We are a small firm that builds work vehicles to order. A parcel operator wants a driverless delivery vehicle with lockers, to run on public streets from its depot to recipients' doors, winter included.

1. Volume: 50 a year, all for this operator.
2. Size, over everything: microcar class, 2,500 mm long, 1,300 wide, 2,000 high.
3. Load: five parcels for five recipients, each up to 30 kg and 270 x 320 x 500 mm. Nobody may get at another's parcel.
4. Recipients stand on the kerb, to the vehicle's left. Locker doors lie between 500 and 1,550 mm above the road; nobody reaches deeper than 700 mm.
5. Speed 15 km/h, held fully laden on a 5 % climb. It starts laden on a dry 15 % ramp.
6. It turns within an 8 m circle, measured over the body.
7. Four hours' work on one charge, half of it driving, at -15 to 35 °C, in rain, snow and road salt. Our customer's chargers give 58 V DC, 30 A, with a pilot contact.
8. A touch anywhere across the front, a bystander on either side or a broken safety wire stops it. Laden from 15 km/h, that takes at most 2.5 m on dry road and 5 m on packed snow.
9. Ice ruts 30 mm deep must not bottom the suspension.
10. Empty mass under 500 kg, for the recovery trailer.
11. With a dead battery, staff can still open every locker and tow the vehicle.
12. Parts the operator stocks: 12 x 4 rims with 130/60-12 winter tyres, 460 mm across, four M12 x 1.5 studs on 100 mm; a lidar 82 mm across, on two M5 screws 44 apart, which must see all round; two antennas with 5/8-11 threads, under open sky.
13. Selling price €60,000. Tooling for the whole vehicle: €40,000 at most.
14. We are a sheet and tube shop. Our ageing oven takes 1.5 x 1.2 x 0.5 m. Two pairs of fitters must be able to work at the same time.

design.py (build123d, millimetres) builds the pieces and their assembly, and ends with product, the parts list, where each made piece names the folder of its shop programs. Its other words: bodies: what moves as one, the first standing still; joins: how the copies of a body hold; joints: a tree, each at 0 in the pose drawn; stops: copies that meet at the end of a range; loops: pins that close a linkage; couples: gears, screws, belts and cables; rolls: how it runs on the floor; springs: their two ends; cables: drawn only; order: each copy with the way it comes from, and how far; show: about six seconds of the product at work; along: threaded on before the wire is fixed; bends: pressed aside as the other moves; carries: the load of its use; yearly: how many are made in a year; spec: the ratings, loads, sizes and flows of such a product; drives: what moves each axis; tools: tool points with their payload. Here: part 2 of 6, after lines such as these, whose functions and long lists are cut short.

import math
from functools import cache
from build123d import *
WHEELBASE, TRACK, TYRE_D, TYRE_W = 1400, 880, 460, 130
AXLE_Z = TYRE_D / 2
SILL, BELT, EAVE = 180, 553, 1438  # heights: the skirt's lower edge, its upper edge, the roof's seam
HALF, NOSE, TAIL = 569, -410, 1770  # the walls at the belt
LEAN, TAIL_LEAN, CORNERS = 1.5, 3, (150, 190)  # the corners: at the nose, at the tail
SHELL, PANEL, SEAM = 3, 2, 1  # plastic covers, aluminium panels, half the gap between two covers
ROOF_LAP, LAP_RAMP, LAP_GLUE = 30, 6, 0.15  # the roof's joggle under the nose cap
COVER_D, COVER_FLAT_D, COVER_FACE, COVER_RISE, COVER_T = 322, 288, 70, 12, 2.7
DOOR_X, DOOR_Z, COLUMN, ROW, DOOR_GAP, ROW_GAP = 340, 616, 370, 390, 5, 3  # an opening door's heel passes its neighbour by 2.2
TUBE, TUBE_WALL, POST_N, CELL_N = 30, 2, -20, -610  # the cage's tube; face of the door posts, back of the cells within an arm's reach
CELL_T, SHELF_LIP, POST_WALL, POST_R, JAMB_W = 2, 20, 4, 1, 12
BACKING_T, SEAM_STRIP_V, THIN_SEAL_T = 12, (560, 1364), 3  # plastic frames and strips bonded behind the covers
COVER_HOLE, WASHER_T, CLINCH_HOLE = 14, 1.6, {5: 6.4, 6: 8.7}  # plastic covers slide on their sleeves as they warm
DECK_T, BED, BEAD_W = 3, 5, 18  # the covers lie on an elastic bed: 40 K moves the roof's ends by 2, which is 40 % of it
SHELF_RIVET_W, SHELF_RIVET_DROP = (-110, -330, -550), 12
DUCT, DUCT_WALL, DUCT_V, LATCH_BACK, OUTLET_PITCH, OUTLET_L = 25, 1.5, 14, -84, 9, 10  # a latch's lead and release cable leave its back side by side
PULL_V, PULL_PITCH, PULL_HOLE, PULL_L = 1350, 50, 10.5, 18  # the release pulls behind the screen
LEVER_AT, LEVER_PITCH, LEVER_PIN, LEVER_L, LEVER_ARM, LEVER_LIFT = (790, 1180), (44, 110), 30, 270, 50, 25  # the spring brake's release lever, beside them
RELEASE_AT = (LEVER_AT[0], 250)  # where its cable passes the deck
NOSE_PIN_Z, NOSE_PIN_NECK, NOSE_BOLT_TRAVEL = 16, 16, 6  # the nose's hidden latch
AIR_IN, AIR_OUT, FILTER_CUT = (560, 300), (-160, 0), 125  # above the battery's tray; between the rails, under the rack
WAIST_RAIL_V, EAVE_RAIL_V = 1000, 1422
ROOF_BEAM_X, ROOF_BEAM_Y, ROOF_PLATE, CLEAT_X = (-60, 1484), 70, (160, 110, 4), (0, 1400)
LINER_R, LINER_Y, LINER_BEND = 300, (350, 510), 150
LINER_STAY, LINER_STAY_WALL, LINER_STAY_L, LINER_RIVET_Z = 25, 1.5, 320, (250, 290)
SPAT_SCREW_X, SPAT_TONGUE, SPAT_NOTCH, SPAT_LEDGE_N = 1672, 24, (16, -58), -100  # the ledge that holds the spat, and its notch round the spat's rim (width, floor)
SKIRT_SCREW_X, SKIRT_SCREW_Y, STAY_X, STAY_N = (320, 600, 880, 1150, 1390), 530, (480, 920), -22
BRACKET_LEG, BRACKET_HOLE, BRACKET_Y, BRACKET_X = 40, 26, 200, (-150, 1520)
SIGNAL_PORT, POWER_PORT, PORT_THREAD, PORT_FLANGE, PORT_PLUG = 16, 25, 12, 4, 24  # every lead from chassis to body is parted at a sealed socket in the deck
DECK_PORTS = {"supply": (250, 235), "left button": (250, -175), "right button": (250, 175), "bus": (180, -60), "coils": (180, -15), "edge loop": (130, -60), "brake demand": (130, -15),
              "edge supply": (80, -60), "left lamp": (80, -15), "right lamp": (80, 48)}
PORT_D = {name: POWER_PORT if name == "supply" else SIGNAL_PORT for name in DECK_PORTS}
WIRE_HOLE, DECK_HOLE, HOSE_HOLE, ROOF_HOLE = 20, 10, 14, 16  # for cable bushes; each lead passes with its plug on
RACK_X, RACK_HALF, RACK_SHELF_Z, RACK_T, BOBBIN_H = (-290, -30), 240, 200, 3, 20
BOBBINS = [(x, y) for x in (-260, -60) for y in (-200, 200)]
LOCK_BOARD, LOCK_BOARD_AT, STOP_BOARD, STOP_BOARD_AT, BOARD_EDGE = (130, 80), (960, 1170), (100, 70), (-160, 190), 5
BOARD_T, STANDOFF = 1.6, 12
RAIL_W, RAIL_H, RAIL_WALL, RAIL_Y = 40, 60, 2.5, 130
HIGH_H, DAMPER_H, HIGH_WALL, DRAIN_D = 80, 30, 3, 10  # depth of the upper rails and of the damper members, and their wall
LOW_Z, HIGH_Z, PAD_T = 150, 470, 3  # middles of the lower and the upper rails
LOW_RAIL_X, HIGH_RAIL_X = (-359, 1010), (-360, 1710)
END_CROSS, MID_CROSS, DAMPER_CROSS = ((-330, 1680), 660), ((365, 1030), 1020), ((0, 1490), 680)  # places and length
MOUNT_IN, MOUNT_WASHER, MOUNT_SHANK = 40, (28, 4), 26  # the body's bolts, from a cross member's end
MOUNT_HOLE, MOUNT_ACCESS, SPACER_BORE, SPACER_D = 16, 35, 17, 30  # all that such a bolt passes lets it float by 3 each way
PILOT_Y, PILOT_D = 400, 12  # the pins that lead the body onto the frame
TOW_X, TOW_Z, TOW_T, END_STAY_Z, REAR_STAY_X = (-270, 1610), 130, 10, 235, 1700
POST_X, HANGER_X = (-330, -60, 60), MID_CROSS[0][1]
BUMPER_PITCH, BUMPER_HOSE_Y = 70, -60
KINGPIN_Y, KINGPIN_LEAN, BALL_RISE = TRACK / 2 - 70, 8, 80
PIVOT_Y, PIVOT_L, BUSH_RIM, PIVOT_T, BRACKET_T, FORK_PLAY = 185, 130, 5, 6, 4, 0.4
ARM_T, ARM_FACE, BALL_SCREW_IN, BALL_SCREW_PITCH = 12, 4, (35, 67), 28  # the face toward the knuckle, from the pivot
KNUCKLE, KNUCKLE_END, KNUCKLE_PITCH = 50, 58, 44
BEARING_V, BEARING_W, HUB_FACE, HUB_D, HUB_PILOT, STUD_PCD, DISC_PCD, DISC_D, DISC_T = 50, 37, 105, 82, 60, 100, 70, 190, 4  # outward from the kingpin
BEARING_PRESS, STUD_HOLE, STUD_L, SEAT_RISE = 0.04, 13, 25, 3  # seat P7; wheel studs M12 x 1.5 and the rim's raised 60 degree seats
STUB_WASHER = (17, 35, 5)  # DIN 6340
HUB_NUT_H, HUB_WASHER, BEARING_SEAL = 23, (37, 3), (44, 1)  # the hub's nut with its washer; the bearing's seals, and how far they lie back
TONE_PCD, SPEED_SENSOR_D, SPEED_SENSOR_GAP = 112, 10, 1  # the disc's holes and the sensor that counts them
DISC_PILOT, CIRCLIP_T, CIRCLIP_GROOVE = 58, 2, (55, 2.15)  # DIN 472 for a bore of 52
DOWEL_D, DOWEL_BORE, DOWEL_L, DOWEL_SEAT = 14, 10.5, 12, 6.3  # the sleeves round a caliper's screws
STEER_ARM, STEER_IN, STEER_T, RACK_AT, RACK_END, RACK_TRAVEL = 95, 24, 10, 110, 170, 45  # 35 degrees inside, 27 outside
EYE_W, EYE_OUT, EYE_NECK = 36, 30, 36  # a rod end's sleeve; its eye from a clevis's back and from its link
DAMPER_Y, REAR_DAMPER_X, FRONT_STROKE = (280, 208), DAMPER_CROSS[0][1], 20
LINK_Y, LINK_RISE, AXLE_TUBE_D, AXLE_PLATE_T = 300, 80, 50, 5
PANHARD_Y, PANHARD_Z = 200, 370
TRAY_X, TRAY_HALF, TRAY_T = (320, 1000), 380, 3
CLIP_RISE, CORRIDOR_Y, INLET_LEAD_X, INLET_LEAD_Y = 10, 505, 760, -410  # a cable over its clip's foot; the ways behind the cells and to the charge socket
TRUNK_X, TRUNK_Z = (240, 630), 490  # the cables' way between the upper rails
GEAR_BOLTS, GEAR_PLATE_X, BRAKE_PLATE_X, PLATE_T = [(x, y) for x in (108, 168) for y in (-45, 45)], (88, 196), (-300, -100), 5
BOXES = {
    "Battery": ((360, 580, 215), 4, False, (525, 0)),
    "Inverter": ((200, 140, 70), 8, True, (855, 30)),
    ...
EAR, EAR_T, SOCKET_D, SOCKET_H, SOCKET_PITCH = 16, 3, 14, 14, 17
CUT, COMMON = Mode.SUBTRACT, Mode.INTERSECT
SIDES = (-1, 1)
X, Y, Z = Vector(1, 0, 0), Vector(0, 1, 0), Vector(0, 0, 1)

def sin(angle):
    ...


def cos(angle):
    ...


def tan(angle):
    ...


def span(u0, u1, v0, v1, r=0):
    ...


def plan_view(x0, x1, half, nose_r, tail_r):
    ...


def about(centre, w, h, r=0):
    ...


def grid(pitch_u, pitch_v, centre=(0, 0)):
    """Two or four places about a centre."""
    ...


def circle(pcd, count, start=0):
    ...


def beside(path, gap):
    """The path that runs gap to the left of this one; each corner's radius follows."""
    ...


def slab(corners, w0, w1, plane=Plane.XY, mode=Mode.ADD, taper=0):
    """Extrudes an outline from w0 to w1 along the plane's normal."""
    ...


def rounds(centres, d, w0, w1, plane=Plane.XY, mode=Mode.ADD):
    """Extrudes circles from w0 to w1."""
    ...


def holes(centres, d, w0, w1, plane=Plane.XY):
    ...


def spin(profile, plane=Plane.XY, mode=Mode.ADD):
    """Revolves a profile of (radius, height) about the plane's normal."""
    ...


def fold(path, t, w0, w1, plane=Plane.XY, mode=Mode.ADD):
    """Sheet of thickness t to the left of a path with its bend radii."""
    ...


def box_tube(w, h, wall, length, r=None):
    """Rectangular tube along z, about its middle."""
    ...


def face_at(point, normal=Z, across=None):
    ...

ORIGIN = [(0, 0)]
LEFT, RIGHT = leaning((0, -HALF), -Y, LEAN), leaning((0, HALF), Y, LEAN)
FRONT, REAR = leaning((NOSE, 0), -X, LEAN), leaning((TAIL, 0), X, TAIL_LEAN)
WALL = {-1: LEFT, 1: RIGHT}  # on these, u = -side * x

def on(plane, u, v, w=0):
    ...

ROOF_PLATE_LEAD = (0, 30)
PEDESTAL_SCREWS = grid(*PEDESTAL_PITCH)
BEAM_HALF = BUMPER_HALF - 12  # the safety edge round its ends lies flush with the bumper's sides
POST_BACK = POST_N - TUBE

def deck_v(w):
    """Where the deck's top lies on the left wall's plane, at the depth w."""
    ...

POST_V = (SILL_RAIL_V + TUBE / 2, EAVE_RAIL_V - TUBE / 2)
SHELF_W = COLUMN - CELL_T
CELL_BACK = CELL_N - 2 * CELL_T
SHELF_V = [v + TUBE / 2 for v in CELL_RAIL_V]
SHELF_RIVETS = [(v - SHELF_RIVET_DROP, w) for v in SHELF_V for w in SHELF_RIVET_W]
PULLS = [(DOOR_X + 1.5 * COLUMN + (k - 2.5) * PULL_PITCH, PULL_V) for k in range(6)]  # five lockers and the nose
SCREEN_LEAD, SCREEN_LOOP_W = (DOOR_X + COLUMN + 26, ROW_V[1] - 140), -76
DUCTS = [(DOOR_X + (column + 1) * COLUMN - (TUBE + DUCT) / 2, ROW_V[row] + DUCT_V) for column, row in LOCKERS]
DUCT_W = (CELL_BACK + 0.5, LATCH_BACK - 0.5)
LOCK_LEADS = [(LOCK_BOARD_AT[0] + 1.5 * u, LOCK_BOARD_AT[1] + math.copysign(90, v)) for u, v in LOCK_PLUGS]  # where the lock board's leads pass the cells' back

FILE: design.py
def make_jamb():
    half = (POST_V[1] - POST_V[0]) / 2
    with BuildPart() as bar:
        slab(about((0, 0), JAMB_W, -PANEL - POST_N), -half, half)
    return bar.part


LEDGE_W = -SHELL - BACKING_T
NOSE_PIN_AT, NOSE_PIN_HOLE = (0, deck_v(LEDGE_W) + NOSE_PIN_Z), 7  # for an insert M6


def make_nose_ledge():
    """Bonded inside the nose, which stands with it on the deck; it carries the pin for the nose's latch."""
    foot = deck_v(LEDGE_W)
    with BuildPart() as ledge:
        slab(span(-150, 150, foot, foot + 2 * NOSE_PIN_Z, 3), LEDGE_W, -SHELL)
        holes([NOSE_PIN_AT], NOSE_PIN_HOLE, LEDGE_W, -SHELL)
    return ledge.part


def make_cell_rail():
    with BuildPart() as rail:
        box_tube(TUBE, TUBE, TUBE_WALL, COLUMN - TUBE)
        holes(ORIGIN, 4, 0, TUBE, Plane.XZ)  # vent
    return rail.part


def partition_sheet():
    """Drawn as (v, w) of the left wall; the cells' back is bonded to the flange, which points away from the latch's duct."""
    slab([(deck_v(POST_BACK), POST_BACK), (POST_V[1], POST_BACK), (POST_V[1], CELL_N), (deck_v(CELL_N), CELL_N)], 0, CELL_T)
    fold([(CELL_BACK, CELL_T + SHELF_LIP), (CELL_BACK, 0, 2 * CELL_T), (CELL_N + 5, 0)], CELL_T, deck_v(CELL_BACK) + 2, POST_V[1], Plane.YZ)
    holes(SHELF_RIVETS, 4.2, 0, CELL_T)


def make_partition():
    with BuildPart() as wall:
        partition_sheet()
    return wall.part


def board_holes(size, centre=(0, 0)):
    return grid(size[0] - 2 * BOARD_EDGE, size[1] - 2 * BOARD_EDGE, centre)


def make_bulkhead():
    with BuildPart() as wall:
        partition_sheet()
        slab(span(POST_V[1] - 6, POST_V[1] + 36, CELL_N + 20, CELL_N / 2, 5), 0, CELL_T)  # above the cells, the roof's leads are tied to it
        holes([(POST_V[1] + 20, CELL_N + 40 * k) for k in range(1, 8)], 8, 0, CELL_T)
    return wall.part


def make_shelf():
    """Lowered into the finished cage and riveted; then its lips and its rear edge are bonded with a fillet of adhesive sealant."""
    with BuildPart() as shelf:
        fold([(SHELF_W, -SHELF_LIP), (SHELF_W, 0, 2 * CELL_T), (0, 0, 2 * CELL_T), (0, -SHELF_LIP)], CELL_T, CELL_N, POST_BACK)
        slab(span(SHELF_LIP + 1, SHELF_W - 3 * CELL_T, -CELL_T, 0), CELL_BACK, CELL_N)
        holes([(-SHELF_RIVET_DROP, w) for w in SHELF_RIVET_W], 4.2, 0, SHELF_W, Plane.YZ)
    return shelf.part


def make_latch_duct():
    """Runs straight from a latch to the cells' back, out of the customers' reach; the lead's plug, 14 over its corners, passes its bore of 22."""
    with BuildPart() as duct:
        box_tube(DUCT, DUCT, DUCT_WALL, DUCT_W[1] - DUCT_W[0])
    return duct.part


def make_cell_back():
    with BuildPart() as wall:
        slab(span(DOOR_X - TUBE / 2, DOOR_X + 3 * COLUMN - TUBE / 2 + CELL_T + SHELF_LIP, deck_v(CELL_BACK - CELL_T), POST_V[1]), CELL_BACK - CELL_T, CELL_BACK)
        drains = [(DOOR_X + (k + 0.5) * COLUMN + u, v + 3) for k in range(3) for u in (-100, 100) for v in SHELF_V[:2]]  # the floors fall toward them
        holes(drains, 8, CELL_BACK - CELL_T, CELL_BACK)
        holes(PULLS + [(LEVER_AT[0], LEVER_AT[1] - LEVER_ARM)], PULL_HOLE, CELL_BACK - CELL_T, CELL_BACK)
        holes([SCREEN_LEAD] + DUCTS + LOCK_LEADS, WIRE_HOLE, CELL_BACK - CELL_T, CELL_BACK)
        holes(board_holes(LOCK_BOARD, LOCK_BOARD_AT), 4.2, CELL_BACK - CELL_T, CELL_BACK)
        holes(grid(*LEVER_PITCH, LEVER_AT), CLINCH_HOLE[5], CELL_BACK - CELL_T, CELL_BACK)
    return wall.part


def make_roof_plate():
    """Backs the roof under the lidar's pedestal or an antenna, and moves with it."""
    length, width, t = ROOF_PLATE
    with BuildPart() as plate:
        slab(about((0, 0), length, width, 3), -t, 0)
        holes(ORIGIN, 17, -t, 0)
        holes([ROOF_PLATE_LEAD], ROOF_HOLE, -t, 0)
        holes(PEDESTAL_SCREWS, 5.5, -t, 0)
    return plate.part


CLEAT_HEEL = (EAVE_RAIL_V + TUBE / 2, 0.25 - SHELL - BED)
CLEAT_TIP = (CLEAT_HEEL[0] + 22, CLEAT_HEEL[1] - 1.3)


def make_roof_cleat():
    """Lies on the eave rail; the roof's edge is bedded on its upright leg. Drawn as (v, w) of the wall."""
    length = CLEAT_X[1] - CLEAT_X[0]
    with BuildPart() as cleat:
        fold([CLEAT_TIP, (*CLEAT_HEEL, 2 * CELL_T), (CLEAT_HEEL[0], CLEAT_HEEL[1] - 22)], CELL_T, -length / 2, length / 2, Plane.YZ)
    return cleat.part


MOUNTS = [(x, s * (length / 2 - MOUNT_IN)) for places, length in (END_CROSS, MID_CROSS) for x in places for s in SIDES]
LINER_SCREWS = grid(200, 0, (0, 415))
WHEELS = [(x, side) for x in (0, WHEELBASE) for side in SIDES]


def bracket_seat(wall, u, z=BELT):
    """Where a cover's inner face meets the deck's underside, or a stay's: y points inward."""
    inner = on(wall, u, BELT + (z - BELT) / wall.y_dir.Z) - Z.cross(wall.x_dir) * (-SHELL / abs(wall.y_dir.Z))
    return face_at(inner, Z, wall.x_dir)


FRONT_SEATS = [bracket_seat(FRONT, s * BRACKET_Y) for s in SIDES] + [bracket_seat(WALL[s], -s * BRACKET_X[0]) for s in SIDES]
REAR_SIDE_SEATS, REAR_SEATS = [bracket_seat(WALL[s], -s * BRACKET_X[1]) for s in SIDES], [bracket_seat(REAR, s * BRACKET_Y) for s in SIDES]


def box_screws(*names, centred=False):
    """The holes in the ears of bought boxes."""
    boxes = [BOXES[name] for name in names]
    return [p for (length, width, _), _, _, centre in boxes for p in grid(length + EAR, width - 40 if width > 100 else 0, (0, 0) if centred else centre)]


COVER_NUTS = [tuple(on(seat, 0, BRACKET_HOLE))[:2] for seat in FRONT_SEATS + REAR_SIDE_SEATS + REAR_SEATS]
COVER_NUTS += [(x, s * SKIRT_SCREW_Y) for x in SKIRT_SCREW_X for s in SIDES] + [(x + u, s * v) for x, s in WHEELS for u, v in LINER_SCREWS]
DECK_BOXES = ("Power distributor", "Speaker")
NOSE_BOLT_X, NOSE_BOLT_Y, NOSE_LATCH_HALF = (NOSE_PIN_NECK - 4, NOSE_PIN_NECK - 1), (-20, 14), 28  # from the ledge, on the deck
NOSE_LATCH_SCREWS = grid(0, 2 * NOSE_LATCH_HALF + EAR, (20, 0))
NOSE_LATCH_X = on(FRONT, *NOSE_PIN_AT, LEDGE_W).X
DECK_NUTS = box_screws(*DECK_BOXES) + [(NOSE_LATCH_X + u, v) for u, v in NOSE_LATCH_SCREWS]


def make_deck():
    play = SHELL + 1
    speaker = BOXES["Speaker"][3]
    with BuildPart() as deck:
        slab(plan_view(NOSE + play, TAIL - play, HALF - play, *[radius - play for radius in CORNERS]), 0, DECK_T)
        holes(MOUNTS, 11, 0, DECK_T)
        holes(COVER_NUTS, CLINCH_HOLE[6], 0, DECK_T)
        holes([(DOOR_X + 90 + k * COLUMN, y) for k in range(3) for y in (-200, 75)], 8, 0, DECK_T)  # drains, under the cells and behind them
        holes([(MID_CROSS[0][0], PILOT_Y)], PILOT_D + 0.5, 0, DECK_T)
        slab(about((MID_CROSS[0][1], PILOT_Y), PILOT_D + 10, PILOT_D + 0.5, 4), 0, DECK_T, mode=CUT)
        holes([RELEASE_AT], DECK_HOLE, 0, DECK_T)
        holes(BOBBINS, 6.6, 0, DECK_T)
        for name, at in DECK_PORTS.items():
            holes([at], PORT_D[name] + 0.3, 0, DECK_T)
        holes(DECK_NUTS, CLINCH_HOLE[5], 0, DECK_T)
        holes([speaker] + [(speaker[0] + u, speaker[1] + v) for u, v in circle(34, 6) + circle(66, 12)], 11, 0, DECK_T)
        for at in (AIR_IN, AIR_OUT):  # 70 m3/h of filtered air pass the rack: 7 K for its 150 W, 15 K with the sun on the nose
            slab(about(at, FILTER_CUT, FILTER_CUT, 2), 0, DECK_T, mode=CUT)
    return deck.part


def make_mount_block():
    with BuildPart() as block:
        slab(about((0, 0), 40, 40), 0, 20)
        holes(ORIGIN, 10, 0, 20)
    return block.part


def cover_bracket(lean):
    with BuildPart() as bracket:
        fold([(BRACKET_LEG, 0), (0, 0, 2 * CELL_T), (-BRACKET_LEG * tan(lean), -BRACKET_LEG)], CELL_T, -30, 30, Plane.YZ)
        holes([(0, BRACKET_HOLE)], 7, -CELL_T, 0)
    return bracket.part


def make_cover_bracket():
    return cover_bracket(LEAN)


def make_tail_bracket():
    return cover_bracket(TAIL_LEAN)


LINER_STAY_Y, LINER_STAY_Z = sum(LINER_Y) / 2, BELT - LINER_STAY_L / 2


def make_liner():
    foot = SILL + 20
    with BuildPart() as liner:
        fold([(LINER_R, foot), (LINER_R, BELT, LINER_BEND), (-LINER_R, BELT, LINER_BEND), (-LINER_R, foot)], SHELL, -LINER_Y[1], -LINER_Y[0], Plane.XZ)
        holes(LINER_SCREWS, COVER_HOLE, BELT - SHELL, BELT)
        holes([(LINER_STAY_Y, z) for z in LINER_RIVET_Z], 3.2, -LINER_R, LINER_R, Plane.YZ)
    return liner.part


def make_liner_stay():
    """Hangs from the deck, open below, and keeps a liner's leg off the tyre."""
    with BuildPart() as stay:
        box_tube(LINER_STAY, LINER_STAY, LINER_STAY_WALL, LINER_STAY_L)
        holes([(0, z - LINER_STAY_Z) for z in LINER_RIVET_Z], 3.2, 0, LINER_STAY, Plane.YZ)
    return stay.part


def make_spat_ledge():
    """Bonded on edge in the lower rear's corner; the spat's lower flange is screwed to its tongue. Turned over, it serves the other side."""
    (notch, floor), radius = SPAT_NOTCH, CORNERS[1]
    front, back = SPAT_SCREW_X - SPAT_TONGUE / 2, SPAT_SCREW_X + SPAT_TONGUE / 2
    top = skirt_floor(-1, 0).offset(-SHELL - BACKING_T)
    corner = top.to_local_coords(LEFT.offset(-radius) & REAR.offset(-radius) & top)
    with BuildPart() as ledge:
        slab([(front, SPAT_LEDGE_N, 10), (TAIL, SPAT_LEDGE_N), (TAIL, STAY_END), (back + notch, STAY_END), (back + notch, floor, 6), (back, floor, 6), (back, STAY_END, 6), (front, STAY_END, 6)],
             -BACKING_T / 2, BACKING_T / 2)
        rounds([(corner.X, corner.Y)], 2 * (radius - SHELL - LAP_GLUE), -BACKING_T / 2, BACKING_T / 2, mode=COMMON)
        holes([(SPAT_SCREW_X, STAY_N)], 7, -BACKING_T / 2, BACKING_T / 2)  # for an insert M6
    return ledge.part


RACK_MID = sum(RACK_X) / 2
RACK_SCREWS = grid(180, 0, (RACK_MID, RACK_SHELF_Z - 20))
FAN_AT, FAN_PITCH = (RACK_MID, 90), 105
SHELF_BOXES = ("Safety computer", "Satellite receiver", "Router", "Ethernet switch")


def make_rack():
    with BuildPart() as rack:
        fold([(-RACK_HALF, RACK_SHELF_Z + 30), (-RACK_HALF, 0, 2 * RACK_T), (RACK_HALF, 0, 2 * RACK_T), (RACK_HALF, RACK_SHELF_Z + 30)], RACK_T, *RACK_X, Plane.YZ)
        holes(BOBBINS, 6.6, 0, RACK_T)
        holes(box_screws("Driving computer"), CLINCH_HOLE[5], 0, RACK_T)
        holes(RACK_SCREWS + grid(FAN_PITCH, FAN_PITCH, FAN_AT), 5.5, -RACK_HALF, RACK_HALF, Plane.XZ)
        holes([(FAN_AT[0] + u, FAN_AT[1] + v) for u, v in circle(52, 10) + circle(78, 16) + circle(104, 22)], 10, -RACK_HALF, RACK_HALF, Plane.XZ)  # grilles
    return rack.part


def make_rack_shelf():
    half = RACK_HALF - RACK_T
    with BuildPart() as shelf:
        fold([(half, RACK_SHELF_Z - 32), (half, RACK_SHELF_Z, 2 * RACK_T), (-half, RACK_SHELF_Z, 2 * RACK_T), (-half, RACK_SHELF_Z - 32)], RACK_T, *RACK_X, Plane.YZ)
        holes(RACK_SCREWS, CLINCH_HOLE[5], -half, half, Plane.XZ)
        holes(box_screws(*SHELF_BOXES), CLINCH_HOLE[5], RACK_SHELF_Z - RACK_T, RACK_SHELF_Z)
        holes(board_holes(STOP_BOARD, STOP_BOARD_AT), 4.2, RACK_SHELF_Z - RACK_T, RACK_SHELF_Z)
    return shelf.part


BOARD_TOP = STANDOFF + BOARD_T


def circuit_board(size):
    with BuildPart() as board:
        slab(about((0, 0), *size), 0, BOARD_T)
        holes(board_holes(size), 3.2, 0, BOARD_T)
    return board.part


def make_lock_board():
    return circuit_board(LOCK_BOARD)


def make_stop_board():
    return circuit_board(STOP_BOARD)


# ---------------------------------------------------------------- frame; tubes lie along z
LOW_TOP, HIGH_FOOT, HIGH_TOP = LOW_Z + RAIL_H / 2, HIGH_Z - HIGH_H / 2, HIGH_Z + HIGH_H / 2
TRAY_TOP, PLATE_TOP = LOW_TOP + TRAY_T, LOW_TOP + PLATE_T
TRAY_BOXES = ("Inverter", "Chassis controller", "Backup battery", "Main relay", "Backup fuse", "Steering relay", "Standstill relay", "Contactor", "Fuse", "Charge relay", "Service switch", "Converter")
BEAM_PLATE_T = 10


def frame_tube(w, h, length, wall=RAIL_WALL, posts=(), drains=()):
    with BuildPart() as tube:
        box_tube(w, h, wall, length)
        for z in posts:
            holes([(0, z)], DRAIN_D, -h, h, Plane.XZ)
        for z in drains:
            holes([(0, z)], DRAIN_D, 0, h, Plane.XZ)
    return tube.part


def make_low_rail():
    middle, length = sum(LOW_RAIL_X) / 2, LOW_RAIL_X[1] - LOW_RAIL_X[0]
    return frame_tube(RAIL_W, RAIL_H, length, posts=[x - middle for x in POST_X], drains=(0, length / 2 - 16))


def make_high_rail():
    """Carries a rear spring 460 behind the last middle member: 153 MPa at full bump, 4.5 kN."""
    return frame_tube(RAIL_W, HIGH_H, HIGH_RAIL_X[1] - HIGH_RAIL_X[0], HIGH_WALL)


def make_low_member():
    return frame_tube(RAIL_W, RAIL_H, DAMPER_CROSS[1], posts=(-LINK_Y, LINK_Y))


def make_damper_member():
    """Lies 13 under the deck; full bump on both sides lifts the rear one by 10 at most, and bends it with 163 MPa."""
    return frame_tube(RAIL_H, DAMPER_H, DAMPER_CROSS[1], HIGH_WALL)


def make_frame_post():
    return frame_tube(RAIL_W, RAIL_W, HIGH_FOOT - LOW_TOP)


def make_hanger():
    return frame_tube(RAIL_W, RAIL_W, HIGH_TOP - LOW_TOP)


def make_bumper_beam():
    with BuildPart() as beam:
        box_tube(RAIL_W, RAIL_W, RAIL_WALL, 2 * BEAM_HALF - 8)
        holes([(0, BUMPER_HOSE_Y)], HOSE_HOLE, -RAIL_W, RAIL_W, Plane.YZ)
    return beam.part


def body_member(length):
    """The body's bolts bear on the upper wall, through the larger holes in the lower one."""
    with BuildPart() as tube:
        box_tube(RAIL_H, RAIL_W, RAIL_WALL, length)
        holes(grid(0, length - 2 * MOUNT_IN), MOUNT_HOLE, -RAIL_W, 0, Plane.XZ)
        holes(grid(0, length - 2 * MOUNT_IN), MOUNT_ACCESS, 0, RAIL_W, Plane.XZ)
    return tube.part


def make_end_member():
    return body_member(END_CROSS[1])


def make_middle_member():
    return body_member(MID_CROSS[1])


def body_pad(length, pilots=()):
    """Keeps the aluminium deck off the steel; the bolts' pull goes through the spacers that lie in it."""
    with BuildPart() as pad:
        slab(about((0, 0), RAIL_H - 8, length, 3), 0, PAD_T)
        holes(grid(0, length - 2 * MOUNT_IN), SPACER_D + 0.5, 0, PAD_T)
        for y in pilots:
            holes([(0, y)], 2 * PILOT_D, 0, PAD_T)
    return pad.part


def make_end_pad():
    return body_pad(END_CROSS[1])


def make_middle_pad():
    return body_pad(MID_CROSS[1], [PILOT_Y])


def bumper_plate(t, d):
    with BuildPart() as plate:
        slab(about((0, 0), BUMPER_PITCH + 30, RAIL_H - 4, 5), 0, t)
        holes(grid(BUMPER_PITCH, 0), d, 0, t)
    return plate.part


def make_rail_plate():
    return bumper_plate(PLATE_T, 9)


def make_beam_plate():
    return bumper_plate(BEAM_PLATE_T, 8)


def make_tray():
    with BuildPart() as tray:
        fold([(TRAY_X[0], 32), (TRAY_X[0], 0, 2 * TRAY_T), (TRAY_X[1], 0, 2 * TRAY_T), (TRAY_X[1], 32)], TRAY_T, -TRAY_HALF, TRAY_HALF, Plane.XZ)
        holes(box_screws("Battery"), 9, 0, TRAY_T)
        holes([BOXES["Service switch"][3]], 40, 0, TRAY_T)  # its key is turned from below
        holes(box_screws(*TRAY_BOXES), 5.5, 0, TRAY_T)
    return tray.part


def make_cable_tray():
    half, floor = RAIL_Y - RAIL_W / 2, TRUNK_Z - 7 - TRAY_T
    with BuildPart() as tray:
        fold([(-half, HIGH_TOP - 4), (-half, floor, 2 * TRAY_T), (half, floor, 2 * TRAY_T), (half, HIGH_TOP - 4)], TRAY_T, *TRUNK_X, Plane.YZ)
        holes([(x, y) for x in (TRUNK_X[0] + 40, sum(TRUNK_X) / 2, TRUNK_X[1] - 40) for y in range(-75, 76, 30)], 8, floor, floor + TRAY_T)  # for cable ties
    return tray.part


def make_cable_bar():
    """The motor's leads are tied to it, so that the axle's travel doesn't work their plugs."""
    with BuildPart() as bar:
        slab(about((0, 0), 30, 2 * LINK_Y - RAIL_W), -PLATE_T, 0)
    return bar.part


def make_gear_plate():
    with BuildPart() as plate:
        slab(span(*GEAR_PLATE_X, -RAIL_Y - 8, RAIL_Y + 8, 5), 0, PLATE_T)
        holes(GEAR_BOLTS, 11, 0, PLATE_T)
    return plate.part


def make_brake_plate():
    with BuildPart() as plate:
        slab(span(*BRAKE_PLATE_X, -RAIL_Y - 8, RAIL_Y + 8, 5), 0, PLATE_T)
        holes(box_screws("Brake unit", "Edge relay"), 5, 0, PLATE_T)
    return plate.part


STAY_T, STAY_W, STAY_END = 6, 30, -9
STAY_ROOT = -(HALF + (BELT - SILL) * tan(LEAN) - RAIL_Y - RAIL_W / 2 - (SHELL + STAY_T) * sin(2 * LEAN)) / cos(2 * LEAN)


def make_stay():
    """Runs from the lower rail to the skirt's lower flange."""
    with BuildPart() as stay:
        slab(span(-STAY_W / 2, STAY_W / 2, STAY_ROOT, STAY_END), -SHELL - STAY_T, -SHELL)
        holes([(0, STAY_N)], 6, -SHELL - STAY_T, -SHELL)
    return stay.part


FRONT_LOW_SEATS, REAR_LOW_SEATS = ([bracket_seat(wall, s * RAIL_Y, END_STAY_Z) for s in SIDES] for wall in (FRONT, REAR))


def make_front_stay():
    """From a frame post to the lower front's lower bracket."""
    with BuildPart() as stay:
        slab(span(-STAY_W / 2, STAY_W / 2, BRACKET_HOLE - 12, POST_X[0] - RAIL_W / 2 - FRONT_LOW_SEATS[0].origin.X), 0, STAY_T)
        holes([(0, BRACKET_HOLE)], 6, 0, STAY_T)
    return stay.part


def make_rear_stay():
    """Hangs from an upper rail, and holds the lower rear's lower bracket."""
    root = REAR_LOW_SEATS[0].origin.X - REAR_STAY_X
    with BuildPart() as stay:
        fold([(BRACKET_HOLE - 12, 0), (root, 0, 2 * STAY_T), (root, HIGH_FOOT - END_STAY_Z)], STAY_T, -STAY_W / 2, STAY_W / 2, Plane.YZ)
        holes([(0, BRACKET_HOLE)], 6, 0, STAY_T)
    return stay.part


def make_tow_eye():
    """For towing and lashing; a jack goes under the lower rails or the ends of the low member."""
    with BuildPart() as eye_plate:
        slab([(-40, 0), (40, 0), (30, 60, 26), (-30, 60, 26)], -TOW_T / 2, TOW_T / 2)
        holes([(0, 30)], 30, -TOW_T / 2, TOW_T / 2)
    return eye_plate.part


# ---------------------------------------------------------------- suspension and steering
SLEEVE_L = PIVOT_L + 2 * BUSH_RIM + 0.6
PIVOT_D, BUSH_D, BUSH_L, SLEEVE_D, SLEEVE_WALL = 30, 24, 30, 16, 2.5
BALL_SHIFT = BALL_RISE * tan(KINGPIN_LEAN)
LOWER_ARM, UPPER_ARM = KINGPIN_Y + BALL_SHIFT - PIVOT_Y, KINGPIN_Y - BALL_SHIFT - PIVOT_Y
EYE_GAP, ARM_BACK = (EYE_W + FORK_PLAY) / 2, ARM_FACE - ARM_T
DAMPER_FOOT_Z, DAMPER_TOP_Z = LOW_Z + ARM_FACE + EYE_OUT, HIGH_TOP - EYE_OUT
DAMPER_L = math.hypot(DAMPER_Y[0] - DAMPER_Y[1], DAMPER_TOP_Z - DAMPER_FOOT_Z)
REAR_FOOT = (REAR_DAMPER_X - WHEELBASE, DAMPER_TOP_Z - DAMPER_L - AXLE_Z)  # the rear damper's lower eye, from the axle
LINK_X = HANGER_X + RAIL_W / 2 + EYE_OUT
PANHARD_ENDS = (Vector(WHEELBASE, -RAIL_Y, HIGH_FOOT - EYE_OUT), Vector(WHEELBASE, PANHARD_Y, PANHARD_Z))
LINK_L, PANHARD_L = WHEELBASE - LINK_X - 2 * EYE_NECK, (PANHARD_ENDS[1] - PANHARD_ENDS[0]).length - 2 * EYE_NECK
LINK_D, LINK_THREAD = 20, 26
TIE_L = math.hypot(RACK_AT - STEER_ARM, KINGPIN_Y - STEER_IN - RACK_END)
KINGPIN = Vector(0, -sin(KINGPIN_LEAN), cos(KINGPIN_LEAN))  # of the right wheel
KNUCKLE_SCREWS, KNUCKLE_THREAD, KNUCKLE_BORE, STUD_THREAD, DISC_THREAD, FOOT_T = grid(0, KNUCKLE_PITCH), 22, 20, 18, 14, 8


RUN_OUT, LEAD_IN = 5, 0.8  # of a core hole, beyond its thread; of a bore


def blind_thread(d, depth, plane):
    """A tapped hole along the plane's normal."""
    core = {6: 5, 12: 10.2}[d] / 2
    spin([(0, 0), (d / 2, 0), (d / 2, depth), (core, depth), (core, depth + RUN_OUT), (0, depth + RUN_OUT + core / tan(59))], plane, CUT)


def u_bracket(inside, back, reach, width, t):
    """A folded fork about its bolt, which lies along z; its back faces -x."""
    out = inside / 2 + t
    with BuildPart() as fork:
        fold([(reach, out), (-back, out, 2 * t), (-back, -out, 2 * t), (reach, -out)], t, -width / 2, width / 2, Plane.XZ)
        fillet(fork.edges().filter_by(Axis.Z).group_by(Axis.X)[-1], 8)
        holes(ORIGIN, 10.5, -out, out)
    return fork.part


def make_pivot_bracket():
    return u_bracket(SLEEVE_L + FORK_PLAY, PIVOT_Y - RAIL_Y - RAIL_W / 2, 16, 40, PIVOT_T)


def make_clevis():
    return u_bracket(2 * EYE_GAP, EYE_OUT, 14, 34, BRACKET_T)


def make_pivot_tube():
    with BuildPart() as tube:
        rounds(ORIGIN, PIVOT_D, -PIVOT_L / 2, PIVOT_L / 2)
        holes(ORIGIN, BUSH_D, -PIVOT_L / 2, PIVOT_L / 2)
    return tube.part


def make_pivot_sleeve():
    with BuildPart() as sleeve:
        rounds(ORIGIN, SLEEVE_D, -SLEEVE_L / 2, SLEEVE_L / 2)
        holes(ORIGIN, SLEEVE_D - 2 * SLEEVE_WALL, -SLEEVE_L / 2, SLEEVE_L / 2)
    return sleeve.part


def ball_screws(arm, rows):
    """A laden stop at 0.7 g asks 2.4 kN of each lower screw's joint, and 1.9 of an upper one's; an M10 holds 5 by friction."""
    return [p for back in BALL_SCREW_IN[:rows] for p in grid(BALL_SCREW_PITCH, 0, (0, arm - back))]


def make_lower_wishbone():
    """At three times the laden wheel's load it bends with 190 MPa under the damper's foot."""
    root, tip = PIVOT_D / 2, LOWER_ARM - 20
    right = [(56, root), (56, 50, 60), (29, tip - 40, 60), (29, tip, 5)]
    with BuildPart() as arm:
        slab(right + [(-u, *rest) for u, *rest in right[::-1]], ARM_BACK, ARM_FACE)
        slab(span(-32, 32, root + 16, root + 50, 14), ARM_BACK, ARM_FACE, mode=CUT)
        holes(ball_screws(LOWER_ARM, 2), 10, ARM_BACK, ARM_FACE)
    return arm.part

def make_upper_wishbone():
    root, tip = PIVOT_D / 2, UPPER_ARM - 20
    right = [(58, root), (58, 96, 60), (26, tip, 8)]
    with BuildPart() as arm:
        slab(right + [(-u, *rest) for u, *rest in right[::-1]], ARM_BACK, ARM_FACE)
        slab(span(-39, 39, root + 9, tip - 40, 34), ARM_BACK, ARM_FACE, mode=CUT)  # the damper passes through
        holes(ball_screws(UPPER_ARM, 1), 10, ARM_BACK, ARM_FACE)
    return arm.part


def knuckle_outline():
    """(outward, up): the two ends stand square to the kingpin."""
    half = KNUCKLE / 2
    end = lambda v: (v, (KNUCKLE_END + v * sin(KINGPIN_LEAN)) / cos(KINGPIN_LEAN), 3)
    upper = [(half, 34, 10), end(9), end(-half)]
    return upper + [(-v, -z, r) for v, z, r in upper]


def make_knuckle():
    half = KNUCKLE / 2
    with BuildPart() as knuckle:
        slab(knuckle_outline(), -half, half, Plane.YZ)
        bore = KNUCKLE_BORE / 2
        spin([(0, -half), (bore, -half), (bore, half - LEAD_IN), (bore + LEAD_IN, half), (0, half)], face_at((0, 0, 0), Y), CUT)
        holes(KNUCKLE_SCREWS, 8.5, -half, half, Plane.YZ)
        for way in SIDES:
            for d, depth in ((10, KNUCKLE_THREAD), (DOWEL_D, DOWEL_SEAT)):  # on both faces, so that it serves left and right
                holes(KNUCKLE_SCREWS, d, half - depth, half, face_at((0, 0, 0), X * way, Y))
            blind_thread(12, STUD_THREAD, face_at(KINGPIN * way * KNUCKLE_END, KINGPIN * -way, X))
    return knuckle.part


def make_arm_foot():
    with BuildPart() as foot:
        slab(about((0, 0), KNUCKLE - 4, KNUCKLE_PITCH + 26, 8), 0, FOOT_T)
        holes(KNUCKLE_SCREWS, 10.5, 0, FOOT_T)
    return foot.part


def make_steering_arm():
    root, tip = KNUCKLE / 2 + FOOT_T, STEER_ARM + 16
    with BuildPart() as arm:
        slab([(root, -18), (tip, -STEER_IN - 19, 13), (tip, -STEER_IN + 10, 13), (root, 18)], -STEER_T / 2, STEER_T / 2)
        holes([(STEER_ARM, -STEER_IN)], 10.5, -STEER_T / 2, STEER_T / 2)
    return arm.part


BEARING_END = BEARING_V + BEARING_W
STUB_ENDS = (-KNUCKLE / 2 - STUB_WASHER[2] - 23, BEARING_END + 26)
STUB_INNER = [(7, STUB_ENDS[0]), (8, STUB_ENDS[0] + 1), (8, -KNUCKLE / 2 - 1), (6.5, -KNUCKLE / 2 - 1), (6.5, -KNUCKLE / 2 + 3), (9.5, -KNUCKLE / 2 + 3),
              (9.985, -KNUCKLE / 2 + 3.5), (9.985, KNUCKLE / 2 - 0.6), (10.6, KNUCKLE / 2), (16, KNUCKLE / 2)]  # M16, and a close fit in the knuckle
STUB_OUTER = [(16, BEARING_V), (12.5, BEARING_V), (12.5, BEARING_END - 1.5), (12, BEARING_END - 1), (8.2, BEARING_END - 1), (8.2, BEARING_END + 4), (10, BEARING_END + 4),
              (10, STUB_ENDS[1] - 1.5), (8.5, STUB_ENDS[1])]  # wheel bearing 25 x 52 x 37, and M20


def make_stub_axle():
    with BuildPart() as axle:
        spin([(0, STUB_ENDS[0])] + STUB_INNER + STUB_OUTER + [(0, STUB_ENDS[1])])
    return axle.part


HUB_END, HUB_FLANGE_D, HUB_FLANGE_T, HUB_BORE, BEARING_D = HUB_FACE + 10, 128, 10, 46, 52
SEAT_D = BEARING_D - BEARING_PRESS
STUDS, DISC_SCREWS = circle(STUD_PCD, 4, 45), circle(DISC_PCD, 8, 22.5)  # a laden stop at 0.7 g, 360 N m, asks 1.3 kN of each M6; it holds 1.7 by friction
HUB_START, HUB_MOUTH, SPIGOT_D = BEARING_V - DISC_T - 1, BEARING_D + 0.5, DISC_PILOT - 0.04
HUB_BARREL = [(SPIGOT_D / 2 - 0.5, HUB_START), (SPIGOT_D / 2, HUB_START + 0.5), (SPIGOT_D / 2, BEARING_V), (HUB_D / 2 - 1, BEARING_V), (HUB_D / 2, BEARING_V + 1), (HUB_D / 2, HUB_FACE - HUB_FLANGE_T)]
HUB_INSIDE = [(HUB_MOUTH / 2 + 0.5, HUB_END), (HUB_MOUTH / 2, HUB_END - 0.5), (HUB_MOUTH / 2, BEARING_END), (SEAT_D / 2, BEARING_END - 1), (SEAT_D / 2, BEARING_V), (HUB_BORE / 2, BEARING_V)]


def make_hub():
    """Its inner shoulder keeps the wheel on the bearing, and is the disc's pilot outside; a circlip shuts the bearing in."""
    back, (groove_d, groove_w) = HUB_FACE - HUB_FLANGE_T, CIRCLIP_GROOVE
    with BuildPart() as hub:
        spin([(HUB_BORE / 2, HUB_START), *HUB_BARREL, (HUB_FLANGE_D / 2, back), (HUB_FLANGE_D / 2, HUB_FACE),
              (HUB_PILOT / 2, HUB_FACE), (HUB_PILOT / 2, HUB_END - 1), (HUB_PILOT / 2 - 1, HUB_END), *HUB_INSIDE])
        holes(ORIGIN, groove_d, BEARING_END, BEARING_END + groove_w)
        holes(STUDS, STUD_HOLE, back, HUB_FACE)  # four studs on a circle of 100
        for u, v in DISC_SCREWS:
            blind_thread(6, DISC_THREAD, face_at((u, v, BEARING_V)))
    return hub.part


def link_bar(length):
    with BuildPart() as bar:
        rounds(ORIGIN, LINK_D, 0, length)
        blind_thread(12, LINK_THREAD, Plane.XY)
        blind_thread(12, LINK_THREAD, face_at((0, 0, length), -Z))
    return bar.part


def make_trailing_link():
    return link_bar(LINK_L)


def make_lateral_rod():
    return link_bar(PANHARD_L)


def make_axle_plate():
    tip, (u, v), seat = LINK_RISE + 20, REAR_FOOT, AXLE_TUBE_D / 2 + 0.1
    with BuildPart() as plate:
        slab([(-20, -tip, 16), (u + 22, v - 24, 16), (u + 22, v + 18, 16), (48, v + 28, 16), (48, 20, 20), (20, tip, 16), (-20, tip, 16)], 0, AXLE_PLATE_T)
        holes(ORIGIN, 2 * seat, 0, AXLE_PLATE_T)
        slab(span(-30, 0, -seat, seat), 0, AXLE_PLATE_T, mode=CUT)
        holes(grid(0, 2 * LINK_RISE) + [REAR_FOOT], 10.5, 0, AXLE_PLATE_T)
    return plate.part


def make_rod_lug():
    foot, eye = math.sqrt((AXLE_TUBE_D / 2) ** 2 - EYE_GAP ** 2), PANHARD_Z - AXLE_Z
    with BuildPart() as lug:
        slab([(-45, foot), (45, foot), (16, eye + 17, 14), (-16, eye + 17, 14)], 0, AXLE_PLATE_T)
        holes([(0, eye)], 10.5, 0, AXLE_PLATE_T)
    return lug.part


# ---------------------------------------------------------------- bought: fasteners and bearings
FLATS = {5: 8, 6: 10, 8: 13, 10: 16, 12: 18, 16: 24, 20: 30}
NUT_H = {"ISO4035": {10: 5, 12: 6}, "ISO7040": {5: 6.2, 6: 7, 8: 9.2, 10: 11.4, 16: 19.6}}
WASHERS = {"ISO7089 M4": (4.3, 9, 0.8), "NYLON M6": (6.4, 12, 1.6)}  # bore, outside, thickness


def hexagon(flats):
    return circle(flats / cos(30), 6)


@cache
def standard(name):
    """A standard part by its catalogue name."""
    kind, size = name.split()
    d, length = (*map(float, size.lstrip("M").split("x")), 0)[:2]
    with BuildPart() as part:
        if kind in NUT_H:
            slab(hexagon(FLATS[d]), 0, NUT_H[kind][d])
            holes(ORIGIN, d, 0, NUT_H[kind][d])
        elif name in WASHERS:
            bore, outside, t = WASHERS[name]
            spin(span(bore / 2, outside / 2, 0, t))
        elif kind == "CLINCH":
            shank, (body, high) = CLINCH_HOLE[d] / 2, {5: (8.7, 2), 6: (11, 4)}[d]
            spin([(d / 2, -0.9), (shank, -0.9), (shank, 0), (body / 2, 0), (body / 2, high), (d / 2, high)])
        elif kind == "INSERT":
            spin(span(d / 2, (d + 1) / 2, -length, 0))
        elif kind == "ORING":
            Torus((d + length) / 2, length / 2)
        elif kind == "STANDOFF":
            spin(span(d / 2, 2.1, 0, length))
        elif kind == "RIVET":
            spin([(0, 0.6 * d), (0.6 * d, 0.4 * d), (0.87 * d, 0), (d / 2, 0), (d / 2, -length), (0.87 * d, -length), (0.6 * d, -length - 0.4 * d), (0, -length - 0.6 * d)])
        elif kind == "TAPPING":
            spin([(0, 0.83 * d), (0.95 * d, 0.83 * d, 0.35 * d), (0.95 * d, 0), (d / 2, 0), (d / 2, 0.8 * d - length), (0.4, -length), (0, -length)])
        else:
            head, high = {"ISO4762": ({3: 5.5, 4: 7, 5: 8.5, 6: 10, 8: 13, 10: 16, 12: 18}[d], d), "ISO7380": (7.6 if d == 4 else 1.75 * d, 0.55 * d)}[kind]
            edge = [(head / 2 - d / 10, high), (head / 2, high - d / 10)] if kind == "ISO4762" else [(head / 2, high, 0.8 * high)]
            spin([(0, high), *edge, (head / 2, 0), (d / 2, 0), (d / 2, -length), (0, -length)])
            slab(hexagon(0.65 * d), high * 0.45, high, mode=CUT)
    return part.part


def ring(bore, outside, z0, z1):
    with BuildPart() as part:
        spin(span(bore / 2, outside / 2, z0, z1))
    return part.part


def make_stub_washer():
    return ring(*STUB_WASHER[:2], 0, STUB_WASHER[2])


def make_lock_nut_m20():
    """Its captive washer covers the face of the wheel bearing's inner ring."""
    d, t = HUB_WASHER
    with BuildPart() as nut:
        rounds(ORIGIN, d, 0, t)
        slab(hexagon(FLATS[20]), t, HUB_NUT_H)
        holes(ORIGIN, 20, 0, HUB_NUT_H)
    return nut.part


def make_body_bolt():
    """It goes in overhead, through a tube, so its washer is captive."""
    d, t = MOUNT_WASHER
    with BuildPart() as bolt:
        add(Pos(0, 0, t) * standard(f"ISO4762 M10x{MOUNT_SHANK + t}"))
        rounds(ORIGIN, d, 0, t)
    return bolt.part


def make_mount_spacer():
    return ring(SPACER_BORE, SPACER_D, 0, PAD_T)


def make_pilot_pin():
    r = PILOT_D / 2
    with BuildPart() as pin:
        spin([(0, 0), (r, 0), (r, 12), (1.5, 24), (0, 24)])
    return pin.part


def make_wheel_stud():
    """Its knurl is pressed into the hub from behind."""
    knurl = STUD_HOLE / 2 + 0.04
    with BuildPart() as stud:
        spin([(0, 4), (7.5, 4), (8.5, 3), (8.5, 0), (knurl, 0), (knurl, 2 - HUB_FLANGE_T), (6, 1 - HUB_FLANGE_T), (6, -HUB_FLANGE_T - STUD_L), (0, -HUB_FLANGE_T - STUD_L)])
    return stud.part


CONE_H, WHEEL_NUT_H = 5, 17
WHEEL_CONE = [(STUD_HOLE / 2, 0), (STUD_HOLE / 2 + CONE_H * tan(30), CONE_H)]


def make_wheel_nut():
    """Its 60 degree cone centres the rim and springs its raised seat; 90 N m."""
    with BuildPart() as nut:
        spin([(0, 0), *WHEEL_CONE, (0, CONE_H)])
        slab(hexagon(19), CONE_H, WHEEL_NUT_H)
        holes(ORIGIN, 12, 0, WHEEL_NUT_H)
    return nut.part


def make_bearing_inner():
    return ring(25, 33.6, 0, BEARING_W)


def make_bearing_outer():
    seal_d, back = BEARING_SEAL
    with BuildPart() as outer:
        add(ring(34, BEARING_D, 0, BEARING_W))
        for face in (0, BEARING_W - back):
            holes(ORIGIN, seal_d, face, face + back)
    return outer.part


def make_circlip():
    with BuildPart() as circlip:
        rounds(ORIGIN, CIRCLIP_GROOVE[0], 0, CIRCLIP_T)
        holes([(0, 0.9)], 47.4, 0, CIRCLIP_T)
        rounds(grid(12, 0, (0, 23.2)), 6, 0, CIRCLIP_T)
        holes(grid(12, 0, (0, 23.2)), 2.5, 0, CIRCLIP_T)
        slab(about((0, 25), 7, 10), 0, CIRCLIP_T, mode=CUT)
    return circlip.part


def make_caliper_dowel():
    """A laden stop at 0.7 g shears each of the two with 5.5 kN, 82 MPa; their play lets the caliper turn by 0.1 degrees."""
    with BuildPart() as dowel:
        spin(span(DOWEL_BORE / 2, DOWEL_D / 2 - 0.01, -DOWEL_L / 2, DOWEL_L / 2))
        chamfer(dowel.edges().filter_by(GeomType.CIRCLE).group_by(SortBy.RADIUS)[-1], 0.5)
    return dowel.part


def make_bush():
    """0.08 tight in its reamed tube; its rim is shut in by the bracket."""
    bore, seat = SLEEVE_D / 2 + 0.1, BUSH_D / 2 + 0.04
    with BuildPart() as bush:
        spin([(bore, -BUSH_L), (seat - 1, -BUSH_L), (seat, 1 - BUSH_L), (seat, 0), (PIVOT_D / 2, 0), (PIVOT_D / 2, BUSH_RIM), (bore, BUSH_RIM)])
    return bush.part


def make_hub_cap():
    """Rubber, 0.9 larger than the hub's bore."""
    r = HUB_MOUTH / 2
    with BuildPart() as cap:
        spin([(r - 2.5, -7), (r - 0.5, -7), (r + 0.45, -5.5), (r + 0.45, 0), (r + 3, 0), (r + 3, 2), (r - 3, 6), (0, 6), (0, 3), (r - 4, 3), (r - 2.5, 1)])
    return cap.part


def make_bobbin():
    with BuildPart() as mount:
        spin([(0, -14), (3, -14), (3, 0), (12.5, 0), (11, BOBBIN_H / 2), (12.5, BOBBIN_H), (3, BOBBIN_H), (3, BOBBIN_H + 14), (0, BOBBIN_H + 14)])
    return mount.part


def deck_socket(d):
    """Goes up through the deck, and seals under it with the ring in its flange; drawn with both its keyed plugs."""
    r, plug, low, top = d / 2, d / 2 - 1, -PORT_FLANGE - PORT_PLUG, PORT_THREAD + PORT_PLUG
    with BuildPart() as socket:
        spin([(0, low), (plug - 2, low), (plug - 2, low + 12), (plug, low + 12), (plug, 0), (r, 0), (r, PORT_THREAD), (plug, PORT_THREAD), (plug, top - 12), (plug - 2, top - 12), (plug - 2, top), (0, top)])
        slab(hexagon(d + 6), -PORT_FLANGE, 0)
    return socket.part


def socket_nut(d):
    with BuildPart() as nut:
        slab(hexagon(d + 5), 0, 5)
        holes(ORIGIN, d, 0, 5)
    return nut.part


def make_signal_socket():
    return deck_socket(SIGNAL_PORT)


def make_signal_socket_nut():
    return socket_nut(SIGNAL_PORT)


def make_power_socket():
    return deck_socket(POWER_PORT)


def make_power_socket_nut():
    return socket_nut(POWER_PORT)


def cable_bush(hole, length, lip=False):
    """Rubber; its collar lies on the sheet at z = 0. It snaps behind the sheet with a lip, or is 0.3 larger than its hole."""
    r, grip = hole / 2, 0 if lip else 0.15
    end = [(r - 1, -length - 1.5), (r - 0.3, -length - 1.5), (r + 0.8, -length), (r, -length)] if lip else [(r - 1, -length), (r - 0.3, -length), (r + grip, 0.5 - length)]
    with BuildPart() as bush:
        spin(end + [(r + grip, 0), (r + 2, 0), (r + 2, 1.5), (r - 0.2, 1.5), (r - 1, 0.7)])
    return bush.part


def make_wire_bush():
    return cable_bush(WIRE_HOLE, CELL_T, lip=True)


def make_deck_bush():
    """Its membrane stretches over the release cable's ferrule, and shuts on the sheath."""
    with BuildPart() as bush:
        add(cable_bush(DECK_HOLE, DECK_T, lip=True))
        spin(span(2.5, DECK_HOLE / 2 - 0.5, -1, 0))
    return bush.part


def make_roof_bush():
    return cable_bush(ROOF_HOLE, ROOF_PLATE[2] + SHELL)


def make_hose_bush():
    return cable_bush(HOSE_HOLE, RAIL_W)


def make_cable_clip():
    """A bonded foot with a tie; the cable runs along x."""
    with BuildPart() as clip:
        slab(about((0, 0), 24, 24, 2), 0, 3)
        rounds([(0, CLIP_RISE)], 15, -2.5, 2.5, Plane.YZ)
        holes([(0, CLIP_RISE)], 12.5, -2.5, 2.5, Plane.YZ)
    return clip.part


def make_cover_sleeve():
    """Carries the screw's pull through a plastic cover, which lies under its flange."""
    with BuildPart() as sleeve:
        spin([(3.2, -SHELL), (5.5, -SHELL), (5.5, 0), (11, 0), (11, WASHER_T), (3.2, WASHER_T)])
    return sleeve.part


def make_cover_washer():
    return ring(6.4, 18, 0, WASHER_T)


# ---------------------------------------------------------------- bought: wheels and brakes; z points outward, but y does for the caliper
RIM_FACE = HUB_FACE - (TRACK / 2 - KINGPIN_Y)  # the offset of a 12 x 4 rim
RIM_SEAT, RIM_T = 152, 3


def make_rim():
    band = [(160, 55), (160, 51), (RIM_SEAT, 51), (RIM_SEAT, 32), (136, 25), (136, -10), (RIM_SEAT, -25), (RIM_SEAT, -51), (160, -51), (160, -55)]
    with BuildPart() as rim:
        fold_back = beside(band[1:-1], -RIM_T)[::-1]
        spin(band[1:-1] + fold_back)
        disc = [(HUB_PILOT / 2 + 0.1, RIM_FACE), (70, RIM_FACE), (84, RIM_FACE + 10), (96, RIM_FACE + 10), (134, 20)]
        spin(disc + beside(disc, 4)[::-1])
        for u, v in STUDS:  # the nuts' seats are pressed up from the disc
            seat = face_at((u, v, RIM_FACE + SEAT_RISE))
            spin([(0, 0), (15, 0), (11.5, CONE_H - 1), (0, CONE_H - 1)], seat)
            spin([(0, -SEAT_RISE), (10, -SEAT_RISE), (STUD_HOLE / 2, -1), *WHEEL_CONE, (0, CONE_H)], seat, CUT)
        rounds(ORIGIN, 8, 0, 32, face_at((*circle(276, 1, 15)[0], 26), Vector(-cos(15), -sin(15), 2)))  # the valve
        holes(circle(228, 12), 15, 20, RIM_FACE + 14)
    return rim.part


def make_tyre():
    r, w = TYRE_D / 2, TYRE_W / 2
    casing = [(RIM_SEAT, -51), (160.5, -51), (186, -w - 2, 40), (r, -w + 4, 24), (r, w - 4, 24), (186, w + 2, 40), (160.5, 51), (RIM_SEAT, 51)]
    with BuildPart() as tyre:
        spin(casing + beside(casing, 10)[::-1])
        for z in (-24, 0, 24):
            spin(span(r - 5, r + 1, z - 3, z + 3), mode=CUT)
        with PolarLocations(r, 36):  # the winter tread's shoulder blocks
            with Locations((0, 0, 48), (0, 0, -48)):
                Box(14, 7, 34, mode=CUT)
    return tyre.part


def make_cover_clip():
    """A spring ring bonded in the cover; its fingers grip the rim's bead seat."""
    inner, grip = COVER_FACE - COVER_T, RIM_SEAT - RIM_T
    with BuildPart() as clip:
        spin(span(118, 136, inner - 0.8, inner))
        for angle in range(0, 360, 60):
            fold([(134, inner), (grip, 47), (grip, 39), (grip - 4, 35)], -0.8, -5, 5, Plane.XZ.rotated((0, 0, angle)))
        rounds(ORIGIN, 2 * grip, 30, inner, mode=COMMON)
    return clip.part


def make_brake_disc():
    with BuildPart() as disc:
        spin(span(DISC_PILOT / 2, DISC_D / 2, BEARING_V - DISC_T, BEARING_V))
        chamfer(disc.faces().sort_by(Axis.Z)[-1].inner_wires()[0].edges(), 0.6)
        holes(DISC_SCREWS, 6.6, BEARING_V - DISC_T, BEARING_V)
        holes(circle(TONE_PCD, 16), 11, BEARING_V - DISC_T, BEARING_V)  # the speed sensor counts these
    return disc.part


CALIPER_LUG, CALIPER_PORTS = 17, ((-92, 20, 14), (-72, 20, -14))


def make_caliper():
    foot = -KNUCKLE / 2
    with BuildPart() as caliper:
        slab([(-62, -44, 6), (-104, -44, 10), (-120, -18, 20), (-120, 18, 20), (-104, 44, 10), (-62, 44, 6)], -76, -20, Plane.XZ)
        holes(ORIGIN, DISC_D + 4, -BEARING_V - 0.3, DISC_T + 0.3 - BEARING_V, Plane.XZ)
        slab([(foot, -14), (foot, 22), (-66, 30), (-66, 18), (foot - CALIPER_LUG, 10), (foot - CALIPER_LUG, -14)], -36, 36)
        rounds([(-TONE_PCD / 2, 0)], SPEED_SENSOR_D, DISC_T + SPEED_SENSOR_GAP - BEARING_V, -22, Plane.XZ)  # the speed sensor
        holes(KNUCKLE_SCREWS, DOWEL_BORE, foot - CALIPER_LUG, foot, Plane.YZ)
        holes(KNUCKLE_SCREWS, DOWEL_D, foot - DOWEL_SEAT, foot, Plane.YZ)
    return caliper.part


# ---------------------------------------------------------------- bought: joints and dampers
BALL_R, STUD_NECK = 11, BALL_RISE / cos(KINGPIN_LEAN) - KNUCKLE_END


def ball_housing(rows):
    """Its mouth lets the stud swing by 25 degrees each way."""
    with BuildPart() as housing:
        spin([(0, -16), (18, -16, 3), (18, 6), (15, 11), (12, 11), (8.5, 4), (0, 4)])
        slab(span(-25, 25, -BALL_SCREW_IN[rows - 1] - 11, -8, 6), ARM_BACK - 6, ARM_BACK)
        Sphere(BALL_R + 0.05, mode=CUT)
        holes(ball_screws(0, rows), 10.5, ARM_BACK - 6, ARM_BACK)
    return housing.part


def make_ball_housing():
    return ball_housing(1)


def make_lower_ball_housing():
    return ball_housing(2)


def make_ball_stud():
    with BuildPart() as stud:
        Sphere(BALL_R)
        rounds(ORIGIN, 12, 0, STUD_NECK + 15)
        slab(hexagon(18), STUD_NECK - 6, STUD_NECK)
    return stud.part


PLAIN_EYE, WIDE_EYE = (BALL_R, 32, 14), (13, 34, 12)  # the ball's radius, the ring's diameter and width: they tilt by 11 and by 30 degrees


def eye(plane=Plane.XY, size=PLAIN_EYE):
    """The ring of a spherical bearing; its bolt lies along the plane's normal."""
    ball, d, width = size
    rounds(ORIGIN, d, -width / 2, width / 2, plane)
    with Locations(plane):
        Sphere(ball + 0.05, mode=CUT)
